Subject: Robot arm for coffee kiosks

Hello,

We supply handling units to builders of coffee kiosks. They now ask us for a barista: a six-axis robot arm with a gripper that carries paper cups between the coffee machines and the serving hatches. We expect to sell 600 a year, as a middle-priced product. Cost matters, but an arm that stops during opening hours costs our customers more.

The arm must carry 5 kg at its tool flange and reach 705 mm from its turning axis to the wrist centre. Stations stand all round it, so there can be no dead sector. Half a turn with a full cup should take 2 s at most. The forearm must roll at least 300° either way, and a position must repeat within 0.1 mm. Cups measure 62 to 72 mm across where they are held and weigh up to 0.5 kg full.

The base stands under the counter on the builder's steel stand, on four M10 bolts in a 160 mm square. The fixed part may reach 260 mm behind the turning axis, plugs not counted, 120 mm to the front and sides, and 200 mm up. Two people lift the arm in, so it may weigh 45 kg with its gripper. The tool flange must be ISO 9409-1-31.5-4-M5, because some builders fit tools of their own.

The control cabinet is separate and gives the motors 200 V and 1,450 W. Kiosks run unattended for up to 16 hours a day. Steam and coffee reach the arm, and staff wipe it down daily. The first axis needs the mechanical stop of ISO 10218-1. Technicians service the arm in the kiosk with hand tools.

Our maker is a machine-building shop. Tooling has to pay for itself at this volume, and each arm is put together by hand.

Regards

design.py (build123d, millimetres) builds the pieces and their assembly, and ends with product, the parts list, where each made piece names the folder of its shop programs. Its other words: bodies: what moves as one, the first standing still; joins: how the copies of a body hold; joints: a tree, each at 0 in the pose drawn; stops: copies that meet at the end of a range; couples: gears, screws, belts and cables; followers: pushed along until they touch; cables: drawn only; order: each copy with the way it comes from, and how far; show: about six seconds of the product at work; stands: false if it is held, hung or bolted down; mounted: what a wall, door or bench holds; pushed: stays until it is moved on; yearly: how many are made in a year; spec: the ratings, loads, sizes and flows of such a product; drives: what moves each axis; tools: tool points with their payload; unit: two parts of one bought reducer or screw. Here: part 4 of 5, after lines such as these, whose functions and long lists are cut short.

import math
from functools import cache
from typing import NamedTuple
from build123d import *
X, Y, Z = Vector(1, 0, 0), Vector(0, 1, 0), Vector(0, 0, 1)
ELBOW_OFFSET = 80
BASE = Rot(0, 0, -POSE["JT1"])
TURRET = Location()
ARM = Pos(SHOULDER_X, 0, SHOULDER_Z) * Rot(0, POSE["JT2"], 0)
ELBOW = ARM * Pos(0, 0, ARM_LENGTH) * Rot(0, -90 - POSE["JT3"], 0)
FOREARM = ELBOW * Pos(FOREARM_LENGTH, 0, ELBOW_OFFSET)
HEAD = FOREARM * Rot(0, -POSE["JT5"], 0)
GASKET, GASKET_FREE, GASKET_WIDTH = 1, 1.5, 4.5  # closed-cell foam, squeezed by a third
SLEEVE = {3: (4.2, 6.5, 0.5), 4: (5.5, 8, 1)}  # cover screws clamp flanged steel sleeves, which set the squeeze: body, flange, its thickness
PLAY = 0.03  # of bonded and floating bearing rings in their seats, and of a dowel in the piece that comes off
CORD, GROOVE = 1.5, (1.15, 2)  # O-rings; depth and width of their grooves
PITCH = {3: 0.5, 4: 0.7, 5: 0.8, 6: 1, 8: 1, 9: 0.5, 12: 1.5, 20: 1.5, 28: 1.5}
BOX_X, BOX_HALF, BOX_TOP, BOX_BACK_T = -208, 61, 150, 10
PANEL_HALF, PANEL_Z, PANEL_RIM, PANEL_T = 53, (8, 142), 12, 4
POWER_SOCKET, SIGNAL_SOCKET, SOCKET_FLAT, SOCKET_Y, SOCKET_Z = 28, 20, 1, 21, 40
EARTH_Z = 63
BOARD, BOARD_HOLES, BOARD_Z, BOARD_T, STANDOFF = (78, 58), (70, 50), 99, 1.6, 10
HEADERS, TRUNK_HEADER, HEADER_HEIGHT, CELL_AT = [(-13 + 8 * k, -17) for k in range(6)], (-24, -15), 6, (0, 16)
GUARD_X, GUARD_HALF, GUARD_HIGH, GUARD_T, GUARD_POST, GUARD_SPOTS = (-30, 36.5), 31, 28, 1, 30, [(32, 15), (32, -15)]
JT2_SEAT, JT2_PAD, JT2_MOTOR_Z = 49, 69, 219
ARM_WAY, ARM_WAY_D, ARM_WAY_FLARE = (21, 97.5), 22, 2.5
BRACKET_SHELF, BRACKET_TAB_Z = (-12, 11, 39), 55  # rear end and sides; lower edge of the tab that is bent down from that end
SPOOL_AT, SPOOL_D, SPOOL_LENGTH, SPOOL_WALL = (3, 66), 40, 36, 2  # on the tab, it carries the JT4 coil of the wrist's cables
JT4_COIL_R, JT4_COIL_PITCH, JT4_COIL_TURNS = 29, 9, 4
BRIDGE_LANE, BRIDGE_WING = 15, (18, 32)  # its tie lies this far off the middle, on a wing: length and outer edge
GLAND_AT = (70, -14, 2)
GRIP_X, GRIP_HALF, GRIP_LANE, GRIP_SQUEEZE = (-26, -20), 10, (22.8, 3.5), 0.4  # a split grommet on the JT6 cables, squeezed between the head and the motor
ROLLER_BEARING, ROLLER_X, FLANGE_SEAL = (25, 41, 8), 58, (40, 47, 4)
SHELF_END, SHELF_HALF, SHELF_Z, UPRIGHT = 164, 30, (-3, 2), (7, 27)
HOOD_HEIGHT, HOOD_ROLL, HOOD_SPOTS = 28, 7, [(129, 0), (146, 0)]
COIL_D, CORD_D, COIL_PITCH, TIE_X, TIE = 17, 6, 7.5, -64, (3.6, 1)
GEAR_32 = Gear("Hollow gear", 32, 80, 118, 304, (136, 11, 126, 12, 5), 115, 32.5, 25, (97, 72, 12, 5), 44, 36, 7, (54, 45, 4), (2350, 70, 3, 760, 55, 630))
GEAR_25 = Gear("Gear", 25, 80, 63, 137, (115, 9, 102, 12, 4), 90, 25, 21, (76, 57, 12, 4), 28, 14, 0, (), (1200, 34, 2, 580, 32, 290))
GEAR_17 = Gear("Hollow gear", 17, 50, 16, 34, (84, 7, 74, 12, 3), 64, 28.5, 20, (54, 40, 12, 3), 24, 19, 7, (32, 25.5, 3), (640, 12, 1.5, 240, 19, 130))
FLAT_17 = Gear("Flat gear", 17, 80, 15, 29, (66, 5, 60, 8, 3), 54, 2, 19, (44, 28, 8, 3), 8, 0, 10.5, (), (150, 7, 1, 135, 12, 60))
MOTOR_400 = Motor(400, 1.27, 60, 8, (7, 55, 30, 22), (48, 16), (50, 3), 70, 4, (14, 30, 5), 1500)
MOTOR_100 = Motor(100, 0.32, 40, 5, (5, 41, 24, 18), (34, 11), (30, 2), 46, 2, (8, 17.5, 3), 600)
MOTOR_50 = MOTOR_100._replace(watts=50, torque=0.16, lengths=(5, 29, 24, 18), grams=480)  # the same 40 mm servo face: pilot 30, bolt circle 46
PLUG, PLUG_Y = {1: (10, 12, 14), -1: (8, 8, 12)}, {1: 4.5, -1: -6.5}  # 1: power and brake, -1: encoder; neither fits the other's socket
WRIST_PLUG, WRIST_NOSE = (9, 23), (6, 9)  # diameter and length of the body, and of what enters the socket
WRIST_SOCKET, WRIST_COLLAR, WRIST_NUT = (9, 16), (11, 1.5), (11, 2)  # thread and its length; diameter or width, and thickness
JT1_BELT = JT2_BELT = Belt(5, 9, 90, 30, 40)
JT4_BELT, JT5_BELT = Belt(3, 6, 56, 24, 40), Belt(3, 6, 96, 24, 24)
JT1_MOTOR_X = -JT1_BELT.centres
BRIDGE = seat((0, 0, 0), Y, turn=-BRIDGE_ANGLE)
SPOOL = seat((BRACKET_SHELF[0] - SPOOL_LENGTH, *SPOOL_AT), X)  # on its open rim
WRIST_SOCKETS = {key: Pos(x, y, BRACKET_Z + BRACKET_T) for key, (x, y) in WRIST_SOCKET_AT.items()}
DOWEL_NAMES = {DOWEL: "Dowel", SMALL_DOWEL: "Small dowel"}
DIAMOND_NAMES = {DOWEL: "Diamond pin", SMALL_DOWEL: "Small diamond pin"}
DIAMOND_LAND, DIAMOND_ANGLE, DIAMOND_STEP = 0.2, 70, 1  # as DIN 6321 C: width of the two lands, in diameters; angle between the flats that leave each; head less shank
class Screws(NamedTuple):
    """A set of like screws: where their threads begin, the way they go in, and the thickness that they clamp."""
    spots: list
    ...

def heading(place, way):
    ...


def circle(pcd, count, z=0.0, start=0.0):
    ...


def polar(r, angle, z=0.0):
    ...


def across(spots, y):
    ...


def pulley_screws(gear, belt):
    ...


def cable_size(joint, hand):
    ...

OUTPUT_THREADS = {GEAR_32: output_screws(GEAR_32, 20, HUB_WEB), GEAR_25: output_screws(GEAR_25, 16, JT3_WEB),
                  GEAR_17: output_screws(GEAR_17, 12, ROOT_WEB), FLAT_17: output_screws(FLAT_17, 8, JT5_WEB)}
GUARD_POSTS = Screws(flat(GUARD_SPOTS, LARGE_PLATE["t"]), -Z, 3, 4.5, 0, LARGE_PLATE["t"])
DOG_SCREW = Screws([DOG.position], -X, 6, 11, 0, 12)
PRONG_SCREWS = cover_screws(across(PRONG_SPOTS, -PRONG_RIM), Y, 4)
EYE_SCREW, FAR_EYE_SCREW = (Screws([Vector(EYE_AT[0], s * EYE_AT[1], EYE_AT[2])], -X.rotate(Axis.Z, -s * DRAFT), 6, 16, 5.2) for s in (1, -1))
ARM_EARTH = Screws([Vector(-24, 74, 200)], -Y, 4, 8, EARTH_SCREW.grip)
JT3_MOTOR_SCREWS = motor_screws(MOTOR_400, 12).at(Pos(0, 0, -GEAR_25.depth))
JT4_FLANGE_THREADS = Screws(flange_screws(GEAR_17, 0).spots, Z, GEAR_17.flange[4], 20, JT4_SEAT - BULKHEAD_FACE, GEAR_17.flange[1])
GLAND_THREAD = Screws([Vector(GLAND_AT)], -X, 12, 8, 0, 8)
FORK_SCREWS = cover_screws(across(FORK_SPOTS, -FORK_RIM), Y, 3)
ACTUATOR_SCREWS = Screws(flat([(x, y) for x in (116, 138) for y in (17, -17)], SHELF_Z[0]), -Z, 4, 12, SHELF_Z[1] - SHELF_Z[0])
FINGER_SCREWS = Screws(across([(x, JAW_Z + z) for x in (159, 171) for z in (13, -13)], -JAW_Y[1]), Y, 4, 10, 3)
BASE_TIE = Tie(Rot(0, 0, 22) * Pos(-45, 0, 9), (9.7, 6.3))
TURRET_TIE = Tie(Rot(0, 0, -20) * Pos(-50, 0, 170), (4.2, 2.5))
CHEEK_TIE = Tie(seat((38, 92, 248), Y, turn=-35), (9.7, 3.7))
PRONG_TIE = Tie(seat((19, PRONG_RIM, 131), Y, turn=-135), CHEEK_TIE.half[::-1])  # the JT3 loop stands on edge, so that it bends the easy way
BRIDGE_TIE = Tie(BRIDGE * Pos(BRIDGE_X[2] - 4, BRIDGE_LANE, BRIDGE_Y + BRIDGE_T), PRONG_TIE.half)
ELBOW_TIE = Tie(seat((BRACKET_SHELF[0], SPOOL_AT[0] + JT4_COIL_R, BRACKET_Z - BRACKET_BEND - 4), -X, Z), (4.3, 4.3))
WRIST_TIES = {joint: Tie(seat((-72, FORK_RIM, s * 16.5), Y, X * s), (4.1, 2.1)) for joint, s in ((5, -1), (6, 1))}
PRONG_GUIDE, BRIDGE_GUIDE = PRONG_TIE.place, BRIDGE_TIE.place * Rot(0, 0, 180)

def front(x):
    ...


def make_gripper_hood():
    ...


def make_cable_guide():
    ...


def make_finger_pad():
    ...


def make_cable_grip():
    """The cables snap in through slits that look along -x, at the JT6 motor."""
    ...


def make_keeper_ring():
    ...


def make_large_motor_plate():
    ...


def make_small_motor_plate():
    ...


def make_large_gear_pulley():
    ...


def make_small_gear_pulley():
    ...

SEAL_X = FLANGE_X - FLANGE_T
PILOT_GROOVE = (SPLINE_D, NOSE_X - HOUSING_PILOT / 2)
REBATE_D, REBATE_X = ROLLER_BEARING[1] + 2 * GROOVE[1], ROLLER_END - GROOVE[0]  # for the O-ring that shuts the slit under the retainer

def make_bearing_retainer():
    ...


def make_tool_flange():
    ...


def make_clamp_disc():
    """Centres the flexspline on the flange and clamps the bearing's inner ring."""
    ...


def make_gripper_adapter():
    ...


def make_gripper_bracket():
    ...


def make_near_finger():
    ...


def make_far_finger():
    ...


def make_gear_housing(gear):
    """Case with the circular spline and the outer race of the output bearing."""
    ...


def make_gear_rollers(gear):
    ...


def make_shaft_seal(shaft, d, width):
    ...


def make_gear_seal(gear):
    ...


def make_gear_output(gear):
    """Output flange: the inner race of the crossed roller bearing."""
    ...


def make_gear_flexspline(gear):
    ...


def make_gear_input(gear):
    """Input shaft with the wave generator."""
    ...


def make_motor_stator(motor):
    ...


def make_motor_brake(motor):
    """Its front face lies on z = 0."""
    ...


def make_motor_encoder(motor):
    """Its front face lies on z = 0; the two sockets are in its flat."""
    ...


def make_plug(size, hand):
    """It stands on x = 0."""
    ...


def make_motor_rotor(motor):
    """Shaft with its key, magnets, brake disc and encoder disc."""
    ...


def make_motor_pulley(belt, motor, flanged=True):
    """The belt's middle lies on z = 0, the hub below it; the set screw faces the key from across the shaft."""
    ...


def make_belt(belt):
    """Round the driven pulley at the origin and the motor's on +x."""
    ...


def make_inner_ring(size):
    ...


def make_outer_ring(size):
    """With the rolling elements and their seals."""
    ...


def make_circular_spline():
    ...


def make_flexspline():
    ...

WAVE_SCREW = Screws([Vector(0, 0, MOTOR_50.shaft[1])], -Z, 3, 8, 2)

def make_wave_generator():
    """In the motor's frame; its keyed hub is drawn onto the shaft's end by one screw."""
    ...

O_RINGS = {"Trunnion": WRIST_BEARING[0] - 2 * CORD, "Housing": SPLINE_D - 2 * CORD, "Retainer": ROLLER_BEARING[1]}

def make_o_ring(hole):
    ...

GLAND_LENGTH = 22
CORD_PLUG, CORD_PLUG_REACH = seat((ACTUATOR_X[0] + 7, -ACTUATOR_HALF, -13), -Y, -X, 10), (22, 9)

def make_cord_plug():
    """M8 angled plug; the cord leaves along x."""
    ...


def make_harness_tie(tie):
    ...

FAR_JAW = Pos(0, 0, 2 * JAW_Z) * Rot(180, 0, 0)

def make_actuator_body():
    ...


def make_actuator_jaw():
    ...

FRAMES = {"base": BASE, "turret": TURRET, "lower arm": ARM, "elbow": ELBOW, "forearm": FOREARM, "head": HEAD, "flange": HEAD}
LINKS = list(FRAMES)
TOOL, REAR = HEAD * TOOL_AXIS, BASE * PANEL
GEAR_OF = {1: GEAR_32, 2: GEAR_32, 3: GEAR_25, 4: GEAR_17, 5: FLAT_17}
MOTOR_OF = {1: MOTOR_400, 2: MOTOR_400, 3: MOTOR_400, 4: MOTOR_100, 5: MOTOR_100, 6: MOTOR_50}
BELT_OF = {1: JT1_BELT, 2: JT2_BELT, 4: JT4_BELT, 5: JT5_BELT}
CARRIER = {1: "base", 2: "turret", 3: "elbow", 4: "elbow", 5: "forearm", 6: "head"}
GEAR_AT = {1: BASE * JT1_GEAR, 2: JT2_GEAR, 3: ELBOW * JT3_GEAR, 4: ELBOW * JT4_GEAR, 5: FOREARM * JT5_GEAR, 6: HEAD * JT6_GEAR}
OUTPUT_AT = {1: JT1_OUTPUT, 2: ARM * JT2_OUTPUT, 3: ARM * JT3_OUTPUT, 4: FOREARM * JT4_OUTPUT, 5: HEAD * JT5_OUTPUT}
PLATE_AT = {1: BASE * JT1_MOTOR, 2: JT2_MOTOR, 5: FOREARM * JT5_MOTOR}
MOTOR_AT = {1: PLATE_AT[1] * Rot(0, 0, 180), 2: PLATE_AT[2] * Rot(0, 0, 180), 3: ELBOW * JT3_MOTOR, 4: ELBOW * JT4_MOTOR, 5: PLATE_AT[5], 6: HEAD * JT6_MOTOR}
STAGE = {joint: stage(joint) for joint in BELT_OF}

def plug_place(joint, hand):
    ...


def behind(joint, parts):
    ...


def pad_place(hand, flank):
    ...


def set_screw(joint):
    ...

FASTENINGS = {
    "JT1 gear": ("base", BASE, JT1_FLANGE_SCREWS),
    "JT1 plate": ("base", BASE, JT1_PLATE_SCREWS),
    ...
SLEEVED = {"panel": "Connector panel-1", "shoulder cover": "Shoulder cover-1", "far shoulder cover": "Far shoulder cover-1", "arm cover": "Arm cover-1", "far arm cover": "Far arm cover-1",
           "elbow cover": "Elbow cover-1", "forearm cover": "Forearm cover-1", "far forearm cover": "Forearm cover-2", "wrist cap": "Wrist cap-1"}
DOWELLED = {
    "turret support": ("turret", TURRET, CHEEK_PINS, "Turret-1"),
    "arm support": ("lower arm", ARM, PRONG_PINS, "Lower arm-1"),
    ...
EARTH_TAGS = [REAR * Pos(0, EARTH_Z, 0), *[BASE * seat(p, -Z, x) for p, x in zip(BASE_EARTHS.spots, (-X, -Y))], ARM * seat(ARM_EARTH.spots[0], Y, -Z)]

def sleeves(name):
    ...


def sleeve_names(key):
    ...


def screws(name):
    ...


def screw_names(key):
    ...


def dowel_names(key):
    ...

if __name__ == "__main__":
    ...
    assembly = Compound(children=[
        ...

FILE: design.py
        TOOL * Pos(0, 0, PILOT_GROOVE[1]) * make_o_ring(O_RINGS["Housing"]),  # Housing O-ring-1
        TOOL * Pos(0, 0, REBATE_X + GROOVE[0] / 2) * make_o_ring(O_RINGS["Retainer"]),  # Retainer O-ring-1
        TOOL * make_bearing_retainer(),  # Bearing retainer-1
        TOOL * Pos(0, 0, ROLLER_X) * make_inner_ring(ROLLER_BEARING),  # Flange bearing inner ring-1
        TOOL * Pos(0, 0, ROLLER_X) * make_outer_ring(ROLLER_BEARING),  # Flange bearing outer ring-1
        TOOL * Pos(0, 0, SEAL_X - 0.5) * make_shaft_seal(*FLANGE_SEAL),  # Flange seal-1
        TOOL * make_clamp_disc(),  # Clamp disc-1
        TOOL * make_keeper_ring(),  # Keeper ring-1
        TOOL * make_tool_flange(),  # Tool flange-1
        TOOL * make_gripper_adapter(),  # Gripper adapter-1
        HEAD * make_gripper_bracket(),  # Gripper bracket-1
        HEAD * Pos(0, 0, SHELF_Z[1]) * make_gripper_hood(),  # Gripper hood-1
        HEAD * make_actuator_body(),  # Actuator body-1
        HEAD * make_actuator_jaw(),  # Actuator near jaw-1
        HEAD * FAR_JAW * make_actuator_jaw(),  # Actuator far jaw-1
        HEAD * make_near_finger(),  # Near finger-1
        HEAD * make_far_finger(),  # Far finger-1
        *[pad_place(hand, flank) * make_finger_pad() for hand in (-1, 1) for flank in (-1, 1)],  # Finger pad
        HEAD * CORD_PLUG * make_cord_plug(),  # Cord plug-1
        *[GEAR_AT[j] * make_gear_housing(GEAR_32) for j in (1, 2)],  # Hollow gear 32 housing
        *[GEAR_AT[j] * make_gear_rollers(GEAR_32) for j in (1, 2)],  # Hollow gear 32 rollers
        *[GEAR_AT[j] * make_gear_seal(GEAR_32) for j in (1, 2)],  # Hollow gear 32 seal
        *[OUTPUT_AT[j] * make_gear_output(GEAR_32) for j in (1, 2)],  # Hollow gear 32 output
        *[OUTPUT_AT[j] * make_gear_flexspline(GEAR_32) for j in (1, 2)],  # Hollow gear 32 flexspline
        *[STAGE[j].input * make_gear_input(GEAR_32) for j in (1, 2)],  # Hollow gear 32 wave generator
        GEAR_AT[3] * make_gear_housing(GEAR_25),  # Gear 25 housing-1
        GEAR_AT[3] * make_gear_rollers(GEAR_25),  # Gear 25 rollers-1
        GEAR_AT[3] * make_gear_seal(GEAR_25),  # Gear 25 seal-1
        OUTPUT_AT[3] * make_gear_output(GEAR_25),  # Gear 25 output-1
        OUTPUT_AT[3] * make_gear_flexspline(GEAR_25),  # Gear 25 flexspline-1
        GEAR_AT[3] * make_gear_input(GEAR_25),  # Gear 25 wave generator-1
        GEAR_AT[4] * make_gear_housing(GEAR_17),  # Hollow gear 17 housing-1
        GEAR_AT[4] * make_gear_rollers(GEAR_17),  # Hollow gear 17 rollers-1
        GEAR_AT[4] * make_gear_seal(GEAR_17),  # Hollow gear 17 seal-1
        OUTPUT_AT[4] * make_gear_output(GEAR_17),  # Hollow gear 17 output-1
        OUTPUT_AT[4] * make_gear_flexspline(GEAR_17),  # Hollow gear 17 flexspline-1
        STAGE[4].input * make_gear_input(GEAR_17),  # Hollow gear 17 wave generator-1
        GEAR_AT[5] * make_gear_housing(FLAT_17),  # Flat gear 17 housing-1
        GEAR_AT[5] * make_gear_rollers(FLAT_17),  # Flat gear 17 rollers-1
        GEAR_AT[5] * make_gear_seal(FLAT_17),  # Flat gear 17 seal-1
        OUTPUT_AT[5] * make_gear_output(FLAT_17),  # Flat gear 17 output-1
        OUTPUT_AT[5] * make_gear_flexspline(FLAT_17),  # Flat gear 17 flexspline-1
        STAGE[5].input * make_gear_input(FLAT_17),  # Flat gear 17 wave generator-1
        GEAR_AT[6] * make_circular_spline(),  # Cup set 14 circular spline-1
        GEAR_AT[6] * make_flexspline(),  # Cup set 14 flexspline-1
        MOTOR_AT[6] * make_wave_generator(),  # Cup set 14 wave generator-1
        *[MOTOR_AT[j] * make_motor_stator(MOTOR_400) for j in (1, 2, 3)],  # Motor 400 stator
        *[behind(j, 2) * make_motor_brake(MOTOR_400) for j in (1, 2, 3)],  # Motor 400 brake
        *[behind(j, 3) * make_motor_encoder(MOTOR_400) for j in (1, 2, 3)],  # Motor 400 encoder
        *[p * make_motor_rotor(MOTOR_400) for p in (STAGE[1].rotor, STAGE[2].rotor, MOTOR_AT[3])],  # Motor 400 rotor
        *[MOTOR_AT[j] * make_motor_stator(MOTOR_100) for j in (4, 5)],  # Motor 100 stator
        *[behind(j, 2) * make_motor_brake(MOTOR_100) for j in (4, 5)],  # Motor 100 brake
        *[behind(j, 3) * make_motor_encoder(MOTOR_100) for j in (4, 5)],  # Motor 100 encoder
        *[STAGE[j].rotor * make_motor_rotor(MOTOR_100) for j in (4, 5)],  # Motor 100 rotor
        MOTOR_AT[6] * make_motor_stator(MOTOR_50),  # Motor 50 stator-1
        behind(6, 2) * make_motor_brake(MOTOR_50),  # Motor 50 brake-1

        behind(6, 3) * make_motor_encoder(MOTOR_50),  # Motor 50 encoder-1
        MOTOR_AT[6] * make_motor_rotor(MOTOR_50),  # Motor 50 rotor-1
        *[plug_place(j, 1) * make_plug(PLUG[1], 1) for j in MOTOR_OF],  # Motor plug
        *[plug_place(j, -1) * make_plug(PLUG[-1], -1) for j in MOTOR_OF],  # Encoder plug
        *[PLATE_AT[j] * make_large_motor_plate() for j in (1, 2)],  # Large motor plate
        PLATE_AT[5] * make_small_motor_plate(),  # Small motor plate-1
        *[STAGE[j].driven * make_large_gear_pulley() for j in (1, 2)],  # Large gear pulley
        STAGE[4].driven * make_small_gear_pulley(),  # Small gear pulley-1
        *[STAGE[j].driver * make_motor_pulley(JT1_BELT, MOTOR_400) for j in (1, 2)],  # Pulley 30
        *[p * make_motor_pulley(JT4_BELT, MOTOR_100) for p in (STAGE[4].driver, STAGE[5].driver)],  # Pulley 24
        STAGE[5].driven * make_motor_pulley(JT5_BELT, MOTOR_100, flanged=False),  # Plain pulley 24-1
        STAGE[1].belt * make_belt(JT1_BELT),  # JT1 belt-1
        STAGE[2].belt * make_belt(JT2_BELT),  # JT2 belt-1
        STAGE[4].belt * make_belt(JT4_BELT),  # JT4 belt-1
        STAGE[5].belt * make_belt(JT5_BELT),  # JT5 belt-1
        BASE * BASE_TIE.place * make_harness_tie(BASE_TIE),  # Base tie-1
        TURRET_TIE.place * make_harness_tie(TURRET_TIE),  # Turret tie-1
        CHEEK_TIE.place * make_harness_tie(CHEEK_TIE),  # Arm tie-1
        *[p * make_harness_tie(PRONG_TIE) for p in (ARM * PRONG_TIE.place, ELBOW * BRIDGE_TIE.place)],  # Loop tie
        *[p * make_cable_guide() for p in (ARM * PRONG_GUIDE, ELBOW * BRIDGE_GUIDE)],  # Cable guide
        ELBOW * ELBOW_TIE.place * make_harness_tie(ELBOW_TIE),  # Elbow tie-1
        *[FOREARM * tie.place * make_harness_tie(tie) for tie in WRIST_TIES.values()],  # Wrist tie
        HEAD * front(GRIP_X[0]).location * make_cable_grip(),  # Cable grip-1
        *[sleeve for sleeve in sleeves("Sleeve M3x3.5")],  # Sleeve M3x3.5
        *[sleeve for sleeve in sleeves("Sleeve M4x4.5")],  # Sleeve M4x4.5
        *[screw for screw in screws("Screw M3x4")],  # Screw M3x4
        *[screw for screw in screws("Screw M3x5")],  # Screw M3x5
        *[screw for screw in screws("Screw M3x6")],  # Screw M3x6
        *[screw for screw in screws("Screw M3x8")],  # Screw M3x8
        *[screw for screw in screws("Screw M3x10")],  # Screw M3x10
        *[screw for screw in screws("Screw M3x12")],  # Screw M3x12
        *[screw for screw in screws("Screw M3x20")],  # Screw M3x20
        *[screw for screw in screws("Screw M4x5")],  # Screw M4x5
        *[screw for screw in screws("Screw M4x8")],  # Screw M4x8
        *[screw for screw in screws("Screw M4x10")],  # Screw M4x10
        *[screw for screw in screws("Screw M4x12")],  # Screw M4x12
        *[screw for screw in screws("Screw M4x14")],  # Screw M4x14
        *[screw for screw in screws("Screw M4x16")],  # Screw M4x16
        *[screw for screw in screws("Screw M5x12")],  # Screw M5x12
        *[screw for screw in screws("Screw M5x14")],  # Screw M5x14
        *[screw for screw in screws("Screw M5x20")],  # Screw M5x20
        *[screw for screw in screws("Screw M5x50")],  # Screw M5x50
        *[screw for screw in screws("Screw M5x70")],  # Screw M5x70
        *[screw for screw in screws("Screw M6x16")],  # Screw M6x16
        *[screw for screw in screws("Screw M6x20")],  # Screw M6x20
        *[screw for screw in screws("Countersunk screw M3x8")],  # Countersunk screw M3x8
        *[screw for screw in screws("Set screw M3x5")],  # Set screw M3x5
        *[screw for screw in screws("Set screw M4x8")],  # Set screw M4x8
    ])


# ---------------------------------------------------------------- harness
BEND = 3.2  # least bend radius of a cable that lies still, in diameters
# Each cable is named by its axis and its hand: 1 for power and brake, -1 for the encoder. Its lane: beside and above the middle of the bundle.
TOOL_CABLE, BOND = ("tool", -1), ("earth", 0)
JT3_BRAKE = (3, 0)  # a cable of its own, which keeps JT3's power cable thin enough for the loop
LANES = {JT3_BRAKE: (-8, 1.6), (3, 1): (-4.5, 1.6), (4, 1): (-0.5, 1.6), (5, 1): (3.5, 1.6), (6, 1): (7.5, 1.6), (2, 1): (5, 6.3), (2, -1): (0.6, 6.3),
         (3, -1): (-8, -2.1), (4, -1): (-4.8, -2.1), TOOL_CABLE: (-1.6, -2.1), (5, -1): (1.6, -2.1), (6, -1): (4.8, -2.1), BOND: (8, -2.1)}
WRIST_LANE = 2.1
# The trunk lies loose and greased from the base's tie to the cheek's, so that JT1 twists all of that length; it bows round the front of the turret, with no bend under 7.5 diameters.
JT1_FOOT, JT1_FOOT_R = 49, 29  # the corner under the tube: how far past the base's tie, and its radius
JT1_BOW = [((-5, 13, 170), 34), ((22, -98, 189), 35), ((96, 23, 205), 35), ((21, 23, 171), 52), ((-47, 32, 188), 36), (CHEEK_TIE.along(-44), 30)]  # its corners and their radii
# JT2's own two cables are heat-set to a coil round the trunk in the column's bore, which JT1 winds and unwinds.
JT1_COIL_R, JT1_COIL_PITCH, JT1_COIL_LANE, JT1_COIL_QUARTERS, JT1_COIL_START = 18.3, 9, 2.1, 19, (35, 114.5)  # the last: angle and height of its first corner
JT1_COIL_IN = {1: [(-13.5, -9.5, 96.5), (14.5, -17.5, 109)], -1: [(-4.5, -9, 102.5), (16.5, -9.5, 102.5)]}  # each cable's corners from the tube
JT1_COIL_OUT = {1: [(16, -20, 162), (22.5, 11, 164), (-13, 24, 170)], -1: [(10.5, -19, 155), (24, 12, 159.5), (0.5, 18.5, 161)]}  # and to the turret's tie
# JT6's two cables are heat-set to a coil round the JT5 axis, under the far cover; its tail dives into the trunnion and turns with the head.
JT5_COIL_R, JT5_COIL_PITCH, JT5_COIL_QUARTERS, JT5_COIL_Y = {1: 24, -1: 20.4}, 4, 7, 49.8
JT5_TAIL = {1: [(-30.5, 56, 26), (10.5, 58.5, 28), (12, 57, 4.5), (6.5, 46.5, -1)], -1: [(-26, 58, 22.5), (9, 57.5, 23), (6, 58, 3), (-4, 55, -9)]}
JT5_TAIL_BEND = 3.6  # radius of the tail's corners, in diameters
# The wrist's cables are heat-set to a coil, which JT4 winds and unwinds like a torsion spring; its tail, set with it, turns as a whole in the spool.
JT4_TAIL, JT4_TAIL_R = [(-29, -35, -25), (-5, 18, 2), (0, 0, 28)], 21  # the tail's corners in the spool's frame, and their radius
JT4_RUN, JT4_RUN_R = [(76, 88), (106, 123)], 130  # corners of the run along the axis, each with the angle at which the bundle lies; their radius
# The JT3 loop is an S from tie to tie, set by marks on the cables: 204 long in the power row and 216 in the signal row, within 3.
JT3_LOOP = [(8, 110), (-48, 187, 75), (-61, 264.5, 36), (-15, 33.5)]  # its corners and their radii; the first and last lie in line with a tie
# From the bridge's tie down between the JT3 motor and the spigot's bore, in the bridge's frame: how far out each cable's corner lies, and where it meets its line through the gap.
DIVES = {(6, 1): (70, 34, 2, 63), (5, 1): (60, 39, -2, 69), (4, 1): (56, 36, -16, 66),
         (6, -1): (50, 32.5, -2, 62), (5, -1): (46, 38.5, -11.5, 62), TOOL_CABLE: (50, 33, -14, 69), (4, -1): (49, 35, -19.5, 72)}
# JT3's own cables drop under the sweep of the loop: their two corners as above, how far from the axis each turns toward its plug, and its place across the plug.
JT3_ENDS = {1: (53, 39.5, -30, 76, 53.5, 2), 0: (52, 32.5, -37.5, 82, 41.5, -2), -1: (52, 24.5, -28, 88, 43, 0)}


class Corner(NamedTuple):
    body: str
    at: Vector
    radius: float


def on(body, *points, radius=0.0):
    return [Corner(body, (FRAMES[body] * Pos(p)).position, radius) for p in points]


def xyz(vector):
    return [round(v, 4) for v in vector]


def bundled(corners, shift):
    """One cable's corners beside the middle line of a bundle, from its second corner on."""
    ways, laid = [(b.at - a.at).normalized() for a, b in zip(corners, corners[1:])], []
    for (body, p, radius), a, b in zip(corners[1:], ways, ways[1:] + ways[-1:]):
        inward = b - a * a.dot(b)
        radius -= shift.dot(inward) / max(inward.length, 0.01) * bool(radius)
        shift -= a * (shift.dot(a + b) / a.dot(a + b))
        laid.append(Corner(body, p + shift, radius))
    return laid


def tied(body, tie, lane, before, after):
    """One cable's corners in a bundle that runs through a tie."""
    middle, shift = on(body, tie.along(0)), heading(FRAMES[body] * tie.place, Vector(0, *lane))
    return bundled(middle + before[::-1], shift)[::-1] + bundled(middle + after, shift)


def cable(d, finish, corners):
    """Straight from corner to corner, with an arc at each."""
    ways = [(b.at - a.at).normalized() for a, b in zip(corners, corners[1:])]
    through = [(*corners[0][:2], ways[0])]
    for (body, p, radius), a, b in zip(corners[1:], ways, ways[1:]):
        run = max(max(BEND * d, radius) * math.tan(math.radians(a.get_angle(b)) / 2), 1)
        through += [(body, p - a * run, a), (body, p + b * run, b)]
    return {"d": d, "finish": finish, "through": [[body, xyz(p), xyz(way)] for body, p, way in [*through, (*corners[-1][:2], ways[-1])]]}


def trunk(key, from_guard=True):
    """From beside the belt guard as far as this cable stays in the bundle."""
    beside, above = LANES[key]
    approach, on_edge = [(JT1_MOTOR_X, -42.5, 21), (-80, -42.5, 21)] * from_guard, (above, -beside)
    way = tied("base", BASE_TIE, (beside, above + CHEEK_TIE.half[1] - BASE_TIE.half[1]), on("base", *approach, BASE_TIE.along(-14)),
               on("base", BASE_TIE.along(JT1_FOOT), radius=JT1_FOOT_R) + on("turret", (0, 0, 62), (0, 0, 75)))
    if key[0] == 2:
        return way
    bow = on("turret", (-1, 2, 105)) + [corner for at, radius in JT1_BOW for corner in on("turret", at, radius=radius)]
    way += tied("turret", CHEEK_TIE, (beside, above), bow, on("turret", CHEEK_TIE.along(82)) + on("lower arm", (0, 72, 0)))
    way += tied("lower arm", PRONG_TIE, on_edge, on("lower arm", (0, 40, 0), (0, 12, 0), *across([ARM_WAY], 12), *across([ARM_WAY], PRONG_TIE.along(0).Y), PRONG_TIE.along(-8)),
                on("lower arm", PRONG_TIE.along(14)))
    if key == BOND:
        return way
    (out, first), *middle, (back, last) = JT3_LOOP
    loop = on("lower arm", PRONG_TIE.along(0)) + on("lower arm", PRONG_TIE.along(out), radius=first)
    loop += [corner for x, z, radius in middle for corner in on("lower arm", (x, BRIDGE_TIE.along(0).Y, z), radius=radius)] + on("elbow", BRIDGE_TIE.along(back), radius=last)
    reach, x, y, z, *_ = JT3_ENDS[key[1]] if key[0] == 3 else DIVES[key]
    way[-1:] = tied("elbow", BRIDGE_TIE, on_edge, loop, on_bridge((reach, BRIDGE_LANE, BRIDGE_TIE.along(0).Y)))[1:]
    return way + on_bridge((x, y, z))


def on_bridge(*points):
    return on("elbow", *[(BRIDGE * Pos(p)).position for p in points])


SOCKET_X, HEADER_X = BOX_X - GASKET + 14, BOX_X - GASKET + STANDOFF + BOARD_T + HEADER_HEIGHT


def from_panel(key, x, y, z):
    """Behind the belt guard, across to the trunk."""
    way = trunk(key)
    _, lane, high = (BASE.inverse() * Pos(way[0].at)).position
    return on("base", (x, y, z), (BOX_X + 30, y, z), (BOX_X + 30, lane, high)) + way


def in_elbow(corner):
    return (ELBOW.inverse() * Pos(corner.at)).position


def plug_end(joint, hand, beside=0):
    """Where a cable leaves its plug: on top, or at the back where room is short."""
    long, _, high = PLUG[hand]
    return [Corner(CARRIER[joint], (plug_place(joint, hand) * (Pos(long / 2, 0, -high / 2) if joint == 5 else Pos(long, beside, (high / 2 - 1) * (joint == 6)))).position, 0)]


def motor_cable(joint, hand, corners):
    return cable(cable_size(joint, hand), "grey plastic" if hand < 0 else "orange plastic", corners)


def jt1_coil(hand):
    """One of JT2's cables, from the tube up the column's bore and out over the turret's floor."""
    angle, low = JT1_COIL_START
    turns = [polar(JT1_COIL_R * math.sqrt(2), angle + 90 * k, low + JT1_COIL_PITCH * k / 4 + hand * JT1_COIL_LANE) for k in range(JT1_COIL_QUARTERS)]
    return on("turret", *JT1_COIL_IN[hand]) + on("turret", *turns, radius=JT1_COIL_R - 0.5) + on("turret", *JT1_COIL_OUT[hand])


def main_cable(joint, hand):
    """From the power socket or the board to a motor, or to a wrist socket."""
    plug = hand or 1
    pin, off = circle(16, 6)[joint - 1] if hand else polar(10.5, 150), PLUG_Y[plug]
    x, y, z = (SOCKET_X, SOCKET_Y + pin.X, SOCKET_Z + pin.Y) if plug > 0 else (HEADER_X, HEADERS[joint - 1][0], BOARD_Z + HEADERS[joint - 1][1])
    way = from_panel((joint, hand), x, y, z) if joint > 1 else on("base", (x, y, z), (BOX_X + 32, y, z), (BOX_X + 32, off, 120), (BOX_X + 32, off, 145))
    if joint == 2:
        start, rise = ((TURRET_TIE.place * Pos(x, 1.6 if hand > 0 else -2.6, TIE[1] + TURRET_TIE.half[1])).position for x in (8, -19))
        way += jt1_coil(hand) + on("turret", start, rise, (rise.X + 4, plug_end(joint, hand)[0].at.Y, JT2_MOTOR_Z - off))
    elif joint == 3:
        *_, wide, beside = JT3_ENDS[hand]
        return motor_cable(joint, hand, way + on_bridge((-off - beside, -wide, 73)) + plug_end(joint, plug, beside))
    elif joint == 4:  # up the near wall, in front of the coil
        (x, _, z), turn = in_elbow(way[-1]), in_elbow(*plug_end(joint, hand)) - Y * (BEND * cable_size(joint, hand) + 1.5)
        way += on("elbow", (x, -18, z), (x + 8, turn.Y + 3, 70), turn)
    elif joint > 4:
        (x, _, z), tail = in_elbow(way[-1]), WRIST_SOCKETS[joint, hand].position - Z * WRIST_SOCKET[1]
        return motor_cable(joint, hand, way + on("elbow", (x, tail.Y, z), tail - Z * 12, tail))
    return motor_cable(joint, hand, way + plug_end(joint, hand))


def jt4_coil(beside, above):
    """One cable's corners from the elbow's tie round the spool, through its eye and through the gear."""
    def corner(k, r, back=0):
        middle = Vector(ELBOW_TIE.along(0).X - back - JT4_COIL_PITCH * (k + 1.5) / 4, *SPOOL_AT)
        return on("elbow", middle + Vector(0, r, -r).rotate(Axis.X, -90 * k), radius=r - 0.5)[0]

    quarters = 4 * JT4_COIL_TURNS
    tail = [corner(quarters - 1, JT4_COIL_R), corner(quarters, JT4_COIL_R)._replace(radius=JT4_TAIL_R)] + on("elbow", *[(SPOOL * Pos(p)).position for p in JT4_TAIL], radius=JT4_TAIL_R)
    way = [corner(k, JT4_COIL_R + beside, above) for k in range(quarters)] + bundled(tail + on("elbow", (BRACKET_SHELF[0] + 15, *SPOOL_AT), radius=JT4_RUN_R), heading(ELBOW, Vector(-above, beside, 0)))
    return way + on("elbow", *[Vector(x, above, beside).rotate(Axis.X, lay) + Z * ELBOW_OFFSET for x, lay in JT4_RUN], radius=JT4_RUN_R)


def jt5_coil(hand):
    """One of JT6's cables, from the wrist's tie round the JT5 axis to the mouth of the trunnion."""
    r = JT5_COIL_R[hand]
    turns = [Vector(r, JT5_COIL_Y + JT5_COIL_PITCH * (k + 0.5) / 4, r).rotate(Axis.Y, 90 * k) for k in range(JT5_COIL_QUARTERS)]
    return on("forearm", (-r / 4, JT5_COIL_Y, r), *turns, radius=r - 0.5) + on("forearm", *JT5_TAIL[hand], radius=JT5_TAIL_BEND * cable_size(6, hand))


def wrist_cable(joint, hand):
    """From its wrist plug through the coil in the back of the elbow, which takes JT4's turn, and on through the gear."""
    beside, above = hand * WRIST_LANE, (1 if joint == 5 else -1) * WRIST_LANE
    plug, z = WRIST_SOCKETS[joint, hand].position + Z * (WRIST_COLLAR[1] + WRIST_PLUG[1]), (-beside if joint == 5 else beside) - 2 * above
    arch = BEND * cable_size(joint, hand) + WRIST_LANE + 1
    top, held = plug + Z * (arch + above), ELBOW_TIE.along(-3) + Vector(-above, beside, 0)
    way = on("elbow", plug, top, (held.X + 20, held.Y, top.Z), (held.X, held.Y, top.Z - 16)) + on("elbow", held, radius=2 * JT4_COIL_R) + jt4_coil(beside, above)
    way += on("forearm", Vector(-175, above, beside).rotate(Axis.X, 158))
    way += on("forearm", (-157, -beside - 2 * above, z / 2), (-141, 0, z), (-137, 26, z), (-128.8, 34.5, z), (-128.8, 55, z))
    tie = WRIST_TIES[joint]
    if joint == 5:  # past the motor to the tie, and back to the plug
        way += tied("forearm", tie, (-beside, 0), on("forearm", tie.along(30)), on("forearm", tie.along(-14 - beside)))
        way += on("forearm", *[(tie.along(x).X, 56, 7.5 + beside) for x in (-14 - beside, 3)], (-86, 56, PLUG_Y[hand]))
    else:  # round the JT5 axis, so that the coil takes its swing
        way += tied("forearm", tie, (-beside, 0), on("forearm", tie.along(-30)), on("forearm", tie.along(10)))
        way += jt5_coil(hand)
        way += on("head", (0, GRIP_LANE[0], beside), *[(x, GRIP_LANE[0], hand * GRIP_LANE[1]) for x in (GRIP_X[1] + 2, -32)])
    return motor_cable(joint, hand, way + plug_end(joint, hand))


def earth_wires():
    """From the power socket to the panel and to the base, and from the base to the lower arm."""
    panel, base, bond, arm = ([Corner(body, (tag * Pos(x, 0, 2.2)).position, 0) for x in (25, 15)] for body, tag in zip(("base", "base", "base", "lower arm"), EARTH_TAGS))
    pin = on("base", (SOCKET_X, SOCKET_Y, SOCKET_Z), (BOX_X + 24, SOCKET_Y, SOCKET_Z))
    return [cable(2.5, "green plastic", way) for way in (pin + on("base", (BOX_X + 24, 25, EARTH_Z)) + panel, pin + on("base", (BOX_X + 33, 36, 30), (JT1_MOTOR_X, 36, 10)) + base,
                                                          bond[::-1] + on("base", (-78, -10, 9)) + trunk(BOND, False) + on("lower arm", ARM_EARTH.spots[0] + Vector(0, 2.2, -50)) + arm)]


def coil(start, corners, end, out):
    """The turns of the spring cord round a line through the corners, between two straight ends: (body, point, direction)."""
    line = Edge.make_spline([c.at for c in corners])
    steps, through = 4 * round(line.length / COIL_PITCH), [start]
    for k in range(steps + 1):
        middle, ahead = line @ (k / steps), line % (k / steps)
        out = ahead.cross(out).normalized()
        through.append((min(corners, key=lambda c: (c.at - middle).length).body, middle + out * COIL_D / 2, (ahead.cross(out) * math.pi * COIL_D + ahead * COIL_PITCH).normalized()))
    return [[body, xyz(p), xyz(way)] for body, p, way in [*through, end]]


def harness():
    x, y, z = GLAND_AT
    gland = (*on("elbow", (x + GLAND_LENGTH, y, z))[0][:2], heading(ELBOW, X))
    tail = ["elbow", xyz(gland[1] - gland[2] * (GLAND_LENGTH + GLAND_THREAD.length)), xyz(gland[2])]
    tie = (*on("forearm", (TIE_X, -65.1, 7.5))[0][:2], heading(FOREARM, X))
    plug = (*on("flange", (CORD_PLUG * Pos(CORD_PLUG_REACH[0], 0, CORD_PLUG_REACH[1])).position)[0][:2], heading(HEAD * CORD_PLUG, -X))
    upper = on("elbow", (104, -24, 8), (109, -41, 22), (124, -53, 39), (138, -61, 48), (152, -67, 55)) + on("forearm", (-138, -74, -17), (-98, -74, 2), (TIE_X - 10, -73.7, 6))
    lower = on("forearm", (TIE_X + 10, -73.7, 8), (-23, -74, 9), (4, -74.5, 18)) + on("flange", (45, -71, -6), (67, -57, -12))
    trunk_y, trunk_z = TRUNK_HEADER[0], BOARD_Z + TRUNK_HEADER[1]
    tool = from_panel(TOOL_CABLE, SOCKET_X, 3 - SOCKET_Y, SOCKET_Z - 3)
    down = in_elbow(tool[-1])
    return [*[main_cable(joint, hand) for joint in MOTOR_OF for hand in PLUG], main_cable(*JT3_BRAKE), *[wrist_cable(joint, hand) for joint in (5, 6) for hand in PLUG],
            cable(3, "white plastic", tool + on("elbow", (down.X, y, down.Z), (50, y, z), (x - GLAND_THREAD.length, y, z))),
            cable(4, "grey plastic", on("base", (SOCKET_X, -SOCKET_Y, SOCKET_Z + 4), (BOX_X + 24, -SOCKET_Y, SOCKET_Z + 4), (BOX_X + 36, trunk_y, trunk_z), (HEADER_X, trunk_y, trunk_z))),
            *earth_wires(),
            {"d": CORD_D, "finish": "dark grey plastic", "through": [tail] + coil(gland, upper, tie, heading(FOREARM, -Z)) + coil(tie, lower, plug, heading(FOREARM, -Z))[1:]}]


# ---------------------------------------------------------------- parts list
CREAM_PAINT, CREAM_PLASTIC, DARK, BLACK = "#e9e6d6 paint", "#e9e6d6 plastic", "#4a4644 paint", "#1c1c1c paint"
MADE = [("aluminium A356", CREAM_PAINT, ["Base", "Turret", "Turret support", "Elbow housing", "Forearm", "Wrist head"]),
        ("ABS", CREAM_PLASTIC, ["Shoulder cover", "Far shoulder cover", "Deck cover", "Arm cover", "Far arm cover", "Elbow cover", "Forearm cover", "Wrist cap"]),
        ("ABS", "#4a4644 plastic", ["Gripper hood"]),
        ("foam", "#d8d5c4 rubber", ["Shoulder gasket", "Arm gasket", "Elbow gasket", "Forearm gasket", "Wrist gasket", "Panel gasket", "Bottom gasket"]),  # closed-cell CR sponge
        ("PET", "black plastic", ["Finger pad"]),
        ("stainless steel 420", "stainless steel", ["Seal ring"]),
        ("structural steel S355", "zinc steel", ["Stop dog"]),
        ("stainless steel 304", "stainless steel", ["Shoulder disc", "Deck patch", "Keeper ring"]),
        ("steel DC01", "zinc steel", ["Connector panel", "Deck strap", "Large motor plate", "Small motor plate", "Motor bracket", "Nut plate", "Cable bridge", "Belt guard"]),
        ("aluminium 5052-H32", "aluminium", ["Bottom plate"]),
        ("aluminium 6061-T6", "aluminium", ["Column", "Large gear pulley", "Small gear pulley"]),
        ("aluminium 6061-T6", CREAM_PAINT, ["Bearing housing", "Bearing retainer"]),
        ("aluminium 6061-T6", DARK, ["Gripper adapter", "Gripper bracket"]),
        ("aluminium 6061-T6", BLACK, ["Near finger", "Far finger"]),
        ("stainless steel 303", "stainless steel", ["Trunnion", "Tool flange", "Clamp disc"]),
        ("acetal (POM)", "white plastic", ["Base tube", "Forearm tube", "Cable guide", "Cable spool"]),
        ("silicone", "grey rubber", ["Cable grip"])]
GEAR_PARTS = ("housing", "rollers", "seal", "output", "flexspline", "wave generator")
MOTOR_PARTS = {"stator": 0.52, "brake": 0.23, "encoder": 0.04, "rotor": 0.21}  # shares of a motor's mass
TOP_RPM, OVERLOAD, EFFICIENCY = 6500, 3, 0.7  # the motors' top speed and peak over rated torque; what belt and gear pass on
CUP_SET = {"circular spline": 45, "flexspline": 18, "wave generator": 27}
WRIST_RATINGS = {"Wrist": "250 V 3 A", "Wrist encoder": "30 V 1 A"}
ACTUATOR = "parallel gripper actuator, servo motor with worm, rack and pinion, 24 V 0.5 A, 40 N, stroke 2 x 22"


def threads(s, male=False):
    return [{"male": male, "d": s.size, "pitch": PITCH[s.size], "from": xyz(p), "to": xyz(p + s.way * s.thread)} for p in s.spots]


def axial(size, start, length, male=False):
    return threads(Screws([Z * start], Z, size, length, 0, length), male)


def bought(name, material, finish, grams, tapped=(), **more):
    return {"bought": name, "material": material, "finish": finish, "grams": round(grams, 1), **({"threads": tapped} if tapped else {}), **more}


def gear_pieces(gear):
    name = f"strain wave reducer, {gear.name.lower()} unit size {gear.size}, {gear.ratio}:1, {gear.rated} N m, with crossed roller bearing"
    belt = JT1_BELT if gear is GEAR_32 else JT4_BELT
    housing = {GEAR_25: threads(JT3_MOTOR_SCREWS), GEAR_17: threads(JT4_FLANGE_THREADS)}.get(gear)
    tapped = {"output": threads(OUTPUT_THREADS[gear]), "housing": housing, "wave generator": threads(pulley_screws(gear, belt)) if gear.input else ()}
    return {f"{gear.name} {gear.size} {part}": bought(name, *(("rubber NBR", "black rubber") if part == "seal" else ("alloy steel 42CrMo4", "steel")), grams, tapped.get(part))
            for part, grams in zip(GEAR_PARTS, gear.grams)}


def motor_pieces(motor):
    name = f"AC servo motor {motor.square} mm, 200 V {motor.watts} W, {motor.torque} N m, {TOP_RPM} rpm, with 24 V brake and 17-bit absolute encoder"
    looks = {"stator": ("steel", "black paint"), "brake": ("steel", "dark grey paint"), "encoder": ("PBT-GF30", "red plastic"), "rotor": ("steel C45", "steel")}
    return {f"Motor {motor.watts} {part}": bought(name, *looks[part], share * motor.grams, threads(WAVE_SCREW) if (motor, part) == (MOTOR_50, "rotor") else ())
            for part, share in MOTOR_PARTS.items()}

def pieces():
    return {
        **{name: {"folder": name.lower().replace(" ", "_"), "material": material, "finish": finish} for material, finish, names in MADE for name in names},
        "Lower arm": {"folder": "lower_arm", "material": "aluminium A356", "finish": CREAM_PAINT, "threads": threads(EYE_SCREW)},
        "Arm support": {"folder": "arm_support", "material": "aluminium A356", "finish": CREAM_PAINT, "threads": threads(FAR_EYE_SCREW)},
        "Encoder board": {"folder": "encoder_board", "material": "FR4", "finish": "green plastic"},
        **{name: piece for gear in GEAR_OF.values() for name, piece in gear_pieces(gear).items()},
        **{name: piece for motor in MOTOR_OF.values() for name, piece in motor_pieces(motor).items()},
        **{f"Cup set 14 {part}": bought("strain wave reducer, cup set size 14, 50:1, 5.4 N m", "alloy steel 42CrMo4", "steel", grams) for part, grams in CUP_SET.items()},
        **{f"JT{j} belt": bought(f"timing belt HTD {b.pitch * b.teeth}-{b.pitch}M-{b.width}", "rubber CR", "black rubber", b.teeth * b.pitch ** 2 * b.width / 1300, flexible=True) for j, b in BELT_OF.items()},
        "Pulley 30": bought("timing pulley HTD 30-5M-9, flanged, bore 14 with keyway", "aluminium", "aluminium", 60, threads(set_screw(1))),
        "Pulley 24": bought("timing pulley HTD 24-3M-6, flanged, bore 8 with keyway", "aluminium", "aluminium", 7, threads(set_screw(4))),
        "Plain pulley 24": bought("timing pulley HTD 24-3M-6, without flanges, bore 8 with keyway", "aluminium", "aluminium", 6.5, threads(set_screw(5))),
        **{f"Support bearing {part} ring": bought("thin section ball bearing 100 x 116 x 8, sealed", "bearing steel 100Cr6", "steel", grams) for part, grams in (("inner", 49), ("outer", 67))},
        **{f"Flange bearing {part} ring": bought("crossed roller bearing 25 x 41 x 8", "bearing steel 100Cr6", "steel", grams) for part, grams in (("inner", 15), ("outer", 35))},
        **{f"Wrist bearing {part} ring": bought("ball bearing 6805-2RS, 25 x 37 x 7, with contact seals", "bearing steel 100Cr6", "steel", grams) for part, grams in (("inner", 8), ("outer", 14))},
        **{f"{where} O-ring": {"bought": f"ORING {hole:g}x{CORD}"} for where, hole in O_RINGS.items()},
        "Turret seal": bought("shaft seal 140 x 152 x 6", "rubber NBR", "black rubber", 22),
        "Flange seal": bought("shaft seal 40 x 47 x 4", "rubber NBR", "black rubber", 3),
        "Sealing cap": bought("sealing end cap 47 x 4", "rubber NBR", "black rubber", 9),
        "Motor plug": bought("keyed servo power plug with latch and screen shell, 6 poles, 250 V 10 A", "PBT-GF30", "black plastic", 5),
        "Encoder plug": bought("keyed encoder plug with latch and screen shell, 6 poles, 30 V 1 A", "PBT-GF30", "grey plastic", 2),
        **{f"{name} plug": bought(f"keyed push-pull plug 9 mm, screened, with cable collet, 6 poles, {rating}", "brass", "nickel", 8) for name, rating in WRIST_RATINGS.items()},
        **{f"{name} socket": bought(f"keyed push-pull panel socket M9 x 0.5, screened, 6 poles, {rating}", "brass", "nickel", 5, axial(WRIST_SOCKET[0], -10, 10, True)) for name, rating in WRIST_RATINGS.items()},
        "Wrist socket nut": bought("panel nut M9 x 0.5", "brass", "nickel", 0.7, axial(WRIST_SOCKET[0], 0, WRIST_NUT[1])),
        "Panel socket": bought("keyed circular panel socket M28, 30 pins, 250 V 10 A", "zinc", "nickel", 65, axial(POWER_SOCKET, -PANEL_T, 8 + PANEL_T, True)),
        "Signal socket": bought("keyed circular panel socket M20, 19 female contacts, 30 V 3 A", "zinc", "nickel", 40, axial(SIGNAL_SOCKET, -PANEL_T, 8 + PANEL_T, True)),
        **{name: bought(f"panel nut M{d} x 1.5", "brass", "nickel", d / 3, axial(d, 0, 4)) for name, d in (("Socket nut", POWER_SOCKET), ("Signal socket nut", SIGNAL_SOCKET))},
        "Guard post": bought("hexagon standoff M3 x 30, male and female", "brass", "nickel", 6.5, axial(3, -GUARD_POSTS.length, GUARD_POSTS.length, True) + axial(3, GUARD_POST - 8, 8)),
        "Shoulder screw": bought("shoulder screw ISO 7379, 8 x 12, M6", "alloy steel 42CrMo4", "blackened steel", 12, axial(DOG_SCREW.size, -DOG_SCREW.length, DOG_SCREW.length - 2.6, True)),
        "Dog washer": {"bought": "ISO7089 M8"},
        "Buffer": bought("polyurethane round buffer 10 x 12, 90 Shore A", "TPU", "black rubber", 1.1),
        "Standoff": bought("hexagon standoff M3 x 10, tapped through", "brass", "nickel", 1.6, axial(3, 0, STANDOFF)),
        "Earth tag": bought("earth ring terminal M4, toothed", "copper", "tin", 1),
        "Gland": {"bought": "GLAND M12"},
        "Cable bush": bought("flanged cable bush 17 x 19 x 19", "PA6", "black plastic", 1.4),
        "Lock nut": {"bought": "ISO4032 M6"},
        **{name: {"bought": f"ISO2338 {d}x{length}"} for (d, length), name in DOWEL_NAMES.items()},
        **{name: bought(f"diamond locating pin, hardened, {length} long, head {d - PLAY:g}, shank {d - DIAMOND_STEP} m6", "bearing steel 100Cr6", "steel", 0.004 * d ** 2 * length) for (d, length), name in DIAMOND_NAMES.items()},
        **{s.sleeve: bought(f"flanged compression limiter sleeve for M{s.size}, knurled, {SLEEVE[s.size][0]} x {s.grip:g}", "steel", "zinc steel", 0.02 * SLEEVE[s.size][0] * s.grip) for s in (FORK_SCREWS, PRONG_SCREWS)},
        **{f"{where} tie": bought("cable tie 3.6 x 110 with eye for M3", "PA6", "white plastic", 0.6) for where in ("Base", "Turret", "Arm", "Loop", "Elbow", "Wrist")},
        "Cable tie": bought("cable tie 3.6 x 250", "PA6", "white plastic", 1, flexible=True),
        "Cord plug": bought("angled plug M8, 4 poles, 30 V 3 A", "brass", "nickel", 14, axial(8, -6, 6, True)),
        "Actuator body": bought(ACTUATOR, "aluminium", DARK, 490, threads(ACTUATOR_SCREWS) + threads(Screws([Vector()], -Z, 8, 8, 0, 8).at(CORD_PLUG))),
        **{f"Actuator {jaw} jaw": bought(ACTUATOR, "aluminium", BLACK, 55, threads(FINGER_SCREWS)) for jaw in ("near", "far")},
        **{s.name: {"bought": f"{s.kind} M{s.size}x{s.length:g}", "finish": "zinc steel"} for *_, s in FASTENINGS.values()},
    }


def copies(name, *numbers):
    return [f"{name}-{n}" for n in numbers]


def ones(*names):
    return [f"{name}-1" for name in names]


def gear_of(joint, *parts):
    if joint == 6:
        return [f"Cup set 14 {part}-1" for part in parts]
    return [f"{GEAR_OF[joint].name} {GEAR_OF[joint].size} {part}-{2 if joint == 2 else 1}" for part in parts or GEAR_PARTS]


def motor_of(joint, *parts):
    number = list(MOTOR_OF.values())[:joint].count(MOTOR_OF[joint])
    return [f"Motor {MOTOR_OF[joint].watts} {part}-{number}" for part in parts or MOTOR_PARTS]


def plugs_of(joint):
    return [f"Motor plug-{joint}", f"Encoder plug-{joint}"]


def wrist_pairs(part):
    return [copy for name in WRIST_RATINGS for copy in copies(f"{name} {part}", 1, 2)]


WRIST_NUTS = copies("Wrist socket nut", 1, 2, 3, 4)
DRIVER = {1: "Pulley 30-1", 2: "Pulley 30-2", 4: "Pulley 24-1", 5: "Pulley 24-2"}
DRIVEN = {1: "Large gear pulley-1", 2: "Large gear pulley-2", 4: "Small gear pulley-1", 5: "Plain pulley 24-1"}
PLATE = {1: "Large motor plate-1", 2: "Large motor plate-2", 4: "Motor bracket-1", 5: "Small motor plate-1"}


def bodies():
    found = {
        "base": ones("Base", "Bottom plate", "Bottom gasket", "Connector panel", "Panel gasket", "Encoder board", "Turret seal", "Base tie", "Panel socket", "Signal socket", "Socket nut", "Signal socket nut",
                     "Belt guard", "Dog washer", "Shoulder screw") + copies("Buffer", 1, 2) + copies("Standoff", 1, 2, 3, 4) + copies("Earth tag", 1, 2, 3) + copies("Guard post", 1, 2),
        "stop dog": ones("Stop dog"),
        "turret": ones("Turret", "Seal ring", "Column", "Base tube", "Turret support", "Shoulder cover", "Far shoulder cover", "Deck strap", "Deck cover", "Deck patch", "Support bearing outer ring", "Turret tie", "Arm tie")
        + copies("Shoulder gasket", 1, 2) + copies("Shoulder disc", 1, 2),
        "lower arm": ones("Lower arm", "Arm support", "Arm cover", "Far arm cover", "Lock nut", "Support bearing inner ring", "Loop tie", "Cable guide") + copies("Arm gasket", 1, 2)
        + ["Support bearing outer ring-2", "Lock nut-2", "Earth tag-4"],
        "elbow": ones("Elbow housing", "Elbow gasket", "Elbow cover", "Gland", "Elbow tie", "Nut plate", "Cable bridge", "Cable spool") + ["Support bearing inner ring-2", "Loop tie-2", "Cable guide-2"]
        + wrist_pairs("socket") + wrist_pairs("plug") + WRIST_NUTS,
        "forearm": ones("Forearm", "Forearm tube", "Sealing cap", "Cable tie", "Trunnion", "Trunnion O-ring", "Cable bush", "Wrist bearing inner ring")
        + copies("Forearm cover", 1, 2) + copies("Forearm gasket", 1, 2) + copies("Wrist tie", 1, 2),
        "head": ones("Wrist head", "Wrist gasket", "Wrist cap", "Wrist bearing outer ring", "Bearing housing", "Bearing retainer", "Flange bearing outer ring", "Flange seal", "Housing O-ring", "Retainer O-ring")
        + ones("Cable grip") + gear_of(6, "circular spline"),
        "flange": ones("Tool flange", "Clamp disc", "Keeper ring", "Flange bearing inner ring", "Gripper adapter", "Gripper bracket", "Gripper hood", "Actuator body", "Cord plug") + gear_of(6, "flexspline"),
        "near jaw": ["Actuator near jaw-1", "Near finger-1"] + copies("Finger pad", 1, 2),
        "far jaw": ["Actuator far jaw-1", "Far finger-1"] + copies("Finger pad", 3, 4),
        **{f"JT{j} input": gear_of(j, "wave generator") + [DRIVEN[j]] for j in STAGE},
        **{f"JT{j} rotor": motor_of(j, "rotor") + ([DRIVER[j]] if j in STAGE else gear_of(j, "wave generator")) for j in MOTOR_OF},
    }
    for j in MOTOR_OF:
        found[CARRIER[j]] += motor_of(j, "stator", "brake", "encoder") + plugs_of(j) + ([PLATE[j], f"JT{j} belt-1"] if j in STAGE else [])
    for j in GEAR_OF:
        found[CARRIER[j]] += gear_of(j, "housing", "rollers", "seal")
        found["lower arm" if j == 3 else LINKS[j]] += gear_of(j, "output", "flexspline")
    for key, (body, *_) in FASTENINGS.items():
        found[body] += screw_names(key) + sleeve_names(key)
    for key, (body, *_) in DOWELLED.items():
        found[body] += dowel_names(key)
    return found


# ---------------------------------------------------------------- order of assembly
def put(names, frame, way, travel):
    return {"put": [names] if isinstance(names, str) else names, "from": xyz(heading(frame, way)), "travel": travel}


def fasten(key, deep=0):
    _, frame, s = FASTENINGS[key]
    return put(screw_names(key), frame, -s.way, s.length + 2 + deep)


def pin(key):
    _, frame, s, _ = DOWELLED[key]
    return put(dowel_names(key), frame, -s.way, s.length + 2)


def close(key):
    """A cover gets its sleeves on the bench, and is then screwed on."""
    _, frame, s = FASTENINGS[key]
    return [group(key, SLEEVED[key], put(sleeve_names(key), frame, -s.way, 60)), put(f"@{key}", frame, -s.way, 60), fasten(key)]


def group(name, first, *steps):
    return {"group": name, "steps": [{"put": [first] if isinstance(first, str) else first}, *steps]}


def pinned(name, host, *steps):
    """A piece gets its dowels on the bench, where an anvil backs it."""
    return group(name, host, *[pin(key) for key in DOWELLED if DOWELLED[key][-1] == host], *steps)


def gear_group(j):
    return group(f"JT{j} gear", gear_of(j), put(DRIVEN[j], GEAR_AT[j], -Z, 20), fasten(f"JT{j} driven"))


def motor_group(j, *more):
    nuts = [put("Nut plate-1", MOTOR_AT[j], Z, 20)] if j == 4 else []
    return group(f"JT{j} motor", motor_of(j), put(PLATE[j], MOTOR_AT[j], Z, 100), *nuts, fasten(f"JT{j} motor"), put(DRIVER[j], MOTOR_AT[j], Z, 30), fasten(f"JT{j} driver"), put(plugs_of(j), MOTOR_AT[j], X, 10), *more)


def belt_on(j):
    """A belt is hung slack on its motor's flanged pulley, and slides onto the gear's, which has no flanges."""
    return put(f"JT{j} belt-1", GEAR_AT[j], -Z, 12)


def base_steps():
    return [{"put": ["Base-1"]},
            gear_group(1), put("@JT1 gear", BASE, Z, 140), fasten("JT1 gear"),
            motor_group(1), put("@JT1 motor", BASE, -Z, 170), belt_on(1), fasten("JT1 plate"),
            put(copies("Guard post", 1, 2), BASE, -Z, 50), put("Belt guard-1", BASE, -Z, 45), fasten("guard"),
            put("Base tube-1", BASE, Z, 140), pinned("column", "Column-1"), put("@column", BASE, Z, 70), fasten("column", 10), put("Turret seal-1", BASE, Z, 15),
            pinned("turret", "Turret-1", put("Seal ring-1", TURRET, -Z, 15)), put("@turret", BASE, Z, 30), fasten("JT1 output"),
            put(copies("Buffer", 1, 2), BASE, X, 20), group("dog", "Shoulder screw-1", put("Stop dog-1", BASE, -X, 25), put("Dog washer-1", BASE, -X, 15)), put("@dog", BASE, X, 20)]


def shoulder_steps():
    return [gear_group(2), put("@JT2 gear", TURRET, Y, 170), fasten("JT2 gear"),
            motor_group(2), put("@JT2 motor", TURRET, -Y, 140), belt_on(2), fasten("JT2 plate"),
            pinned("lower arm", "Lower arm-1"), put("@lower arm", ARM, Y, 170), fasten("JT2 output"), put(ones("Support bearing inner ring", "Support bearing outer ring"), ARM, Y, 20),
            put("Turret support-1", TURRET, Y, 30), fasten("turret support"), put("Lock nut-1", ARM, X, 10), fasten("eye")]


def elbow_steps():
    return [motor_group(4, put(wrist_pairs("socket"), ELBOW, Z, 20), put(WRIST_NUTS, ELBOW, -Z, 15), put("Elbow tie-1", ELBOW, -X, 10), fasten("elbow tie"), put("JT4 belt-1", ELBOW, X, 12)),
            *wrist_groups(), gear_group(4), group("forearm", "@JT4 gear", *wrist_steps()),
            group("JT3 drive", gear_of(3), put(motor_of(3), MOTOR_AT[3], -Z, 40), fasten("JT3 motor")),
            group("elbow", "Elbow housing-1", put("@JT3 drive", ELBOW, -Y, 150), fasten("JT3 gear"), put("Gland-1", ELBOW, X, 15), put("@forearm", ELBOW, X, 80), fasten("JT4 gear"),
                  {"put": ["@JT4 motor"], "path": [xyz(heading(ELBOW, X * -38)), xyz(heading(ELBOW, Z * 80))]}, fasten("JT4 plate"),
                  put("Cable spool-1", ELBOW, -X, 15), fasten("spool", SPOOL_LENGTH), put(wrist_pairs("plug"), ELBOW, Z, 15)),
            put("@elbow", ARM, Y, 60), fasten("JT3 output"), put(["Support bearing inner ring-2", "Support bearing outer ring-2"], ARM, Y, 30),
            put("Arm support-1", ARM, Y, 40), fasten("arm support"), put("Lock nut-2", ARM, X, 10), fasten("far eye"),
            put(plugs_of(3), MOTOR_AT[3], X, 10), put("Cable bridge-1", ELBOW, Y, 25), fasten("bridge")]


def wrist_groups():
    return [pinned("fork", "Forearm-1"), pinned("head", "Wrist head-1"),
            pinned("flange", "Tool flange-1", put("Flange seal-1", HEAD, -X, 20), put("Bearing retainer-1", HEAD, -X, 20), put(ones("Flange bearing inner ring", "Flange bearing outer ring"), HEAD, -X, 15),
                   put("Clamp disc-1", HEAD, -X, 10), put("Retainer O-ring-1", HEAD, -X, 15), put("Bearing housing-1", HEAD, -X, 20), put("Housing O-ring-1", HEAD, -X, 10),
                   put(gear_of(6, "flexspline"), HEAD, -X, 10), put("Keeper ring-1", HEAD, -X, 30), fasten("JT6 output", 20)),
            gear_group(5), motor_group(5, belt_on(5)), group("trunnion", "Trunnion-1", put("Trunnion O-ring-1", FOREARM, -Y, 10), put("Cable bush-1", FOREARM, Y, 25))]


def wrist_steps():
    return [put("Forearm tube-1", FOREARM, X, 80), put("@fork", FOREARM, X, 20), fasten("JT4 output", 80), put("Sealing cap-1", FOREARM, X, 20),
            put("@head", FOREARM, X, 100), put("@JT5 gear", FOREARM, -Y, 40), fasten("JT5 gear"), fasten("JT5 output", 75),
            put(ones("Wrist bearing inner ring", "Wrist bearing outer ring"), HEAD, Y, 30), put("@trunnion", FOREARM, Y, 30), fasten("trunnion"),
            put(motor_of(6), HEAD, -X, 90), fasten("JT6 motor", 70), put("Cable grip-1", HEAD, -X, 35), put(plugs_of(6), HEAD, Y, 10), put(gear_of(6, "circular spline"), HEAD, X, 30), fasten("JT6 gear", 20),
            put(gear_of(6, "wave generator"), HEAD, X, 30), fasten("wave generator", 10), put("@flange", HEAD, X, 30), fasten("nose"),
            put("Wrist gasket-1", HEAD, -X, 30), *close("wrist cap"),
            put("@JT5 motor", FOREARM, -Y, 110), fasten("JT5 plate"), put(copies("Wrist tie", 1, 2), FOREARM, Y, 10), fasten("wrist ties")]


def cover_steps():
    steps = [put("Base tie-1", BASE, -Z, 30), fasten("base tie"), put("Turret tie-1", TURRET, Z, 100), fasten("turret tie", 90), put("Arm tie-1", TURRET, Y, 10), fasten("cheek tie"),
             put("Earth tag-4", ARM, Y, 15), fasten("arm earth"), put(copies("Earth tag", 2, 3), BASE, -Z, 15), fasten("base earths"),
             put("Loop tie-1", ARM, Y, 10), fasten("prong tie"), put("Cable guide-1", ARM, Y, 25), fasten("prong guide", 20),
             put("Loop tie-2", ELBOW, Y, 10), fasten("bridge tie"), put("Cable guide-2", ELBOW, Y, 25), fasten("bridge guide", 20),
             group("panel", "Connector panel-1", put(sleeve_names("panel"), REAR, Z, 10), put(ones("Panel socket", "Signal socket"), REAR, -Z, 25),
                   put(ones("Socket nut", "Signal socket nut"), REAR, Z, 20), put("Earth tag-1", REAR, Z, 20), fasten("earth"),
                   put(copies("Standoff", 1, 2, 3, 4), REAR, Z, 15), fasten("standoffs"), put("Encoder board-1", REAR, Z, 15), fasten("board")),
             put("Panel gasket-1", REAR, -Z, 10), put("@panel", REAR, -Z, 40), fasten("panel"), put("Bottom gasket-1", BASE, -Z, 10), put("Bottom plate-1", BASE, -Z, 10), fasten("bottom plate"),
             put("Deck strap-1", TURRET, Z, 10), fasten("deck strap"), put("Deck cover-1", TURRET, Z, 5), fasten("deck cover", 10), put("Deck patch-1", TURRET, Z, 5)]
    for key, seal in [("shoulder cover", "Shoulder gasket-1"), ("far shoulder cover", "Shoulder gasket-2"), ("arm cover", "Arm gasket-1"), ("far arm cover", "Arm gasket-2"),
                      ("elbow cover", "Elbow gasket-1"), ("forearm cover", "Forearm gasket-1"), ("far forearm cover", "Forearm gasket-2")]:
        _, frame, s = FASTENINGS[key]
        steps += [put(seal, frame, -s.way, 60), *close(key)]
    return steps + [put("Shoulder disc-1", TURRET, -Y, 5), put("Shoulder disc-2", TURRET, Y, 5)]


def gripper_steps():
    return [pinned("adapter", "Gripper adapter-1"), put("@adapter", HEAD, X, 15), fasten("adapter"), pinned("bracket", "Gripper bracket-1"), put("@bracket", HEAD, X, 10), fasten("gripper bracket"),
            put(ones("Actuator body", "Actuator near jaw", "Actuator far jaw"), HEAD, -Z, 30), fasten("actuator"), put("Gripper hood-1", HEAD, Z, 35), fasten("hood", HOOD_HEIGHT),
            put("Near finger-1", HEAD, -Y, 10), fasten("near finger"), put("Far finger-1", HEAD, Y, 10), fasten("far finger"),
            put(copies("Finger pad", 1, 2), HEAD, Y, 10), put(copies("Finger pad", 3, 4), HEAD, -Y, 10), put("Cord plug-1", HEAD, -Y, 15), {"put": ["Cable tie-1"], "in_place": "tied"}]


# ---------------------------------------------------------------- motion
AXES = {1: (BASE, Z), 2: (ARM, Y), 3: (ELBOW, -Y), 4: (FOREARM, X), 5: (HEAD, -Y), 6: (HEAD, X)}
SPEEDS = {1: 360, 2: 360, 3: 410, 4: 460, 5: 460, 6: 740}  # the controller's limits, degrees a second
GEARING = {**{j: (gear.ratio, gear.rated, gear.peak) for j, gear in GEAR_OF.items()}, 6: (50, 5.4, 18)}
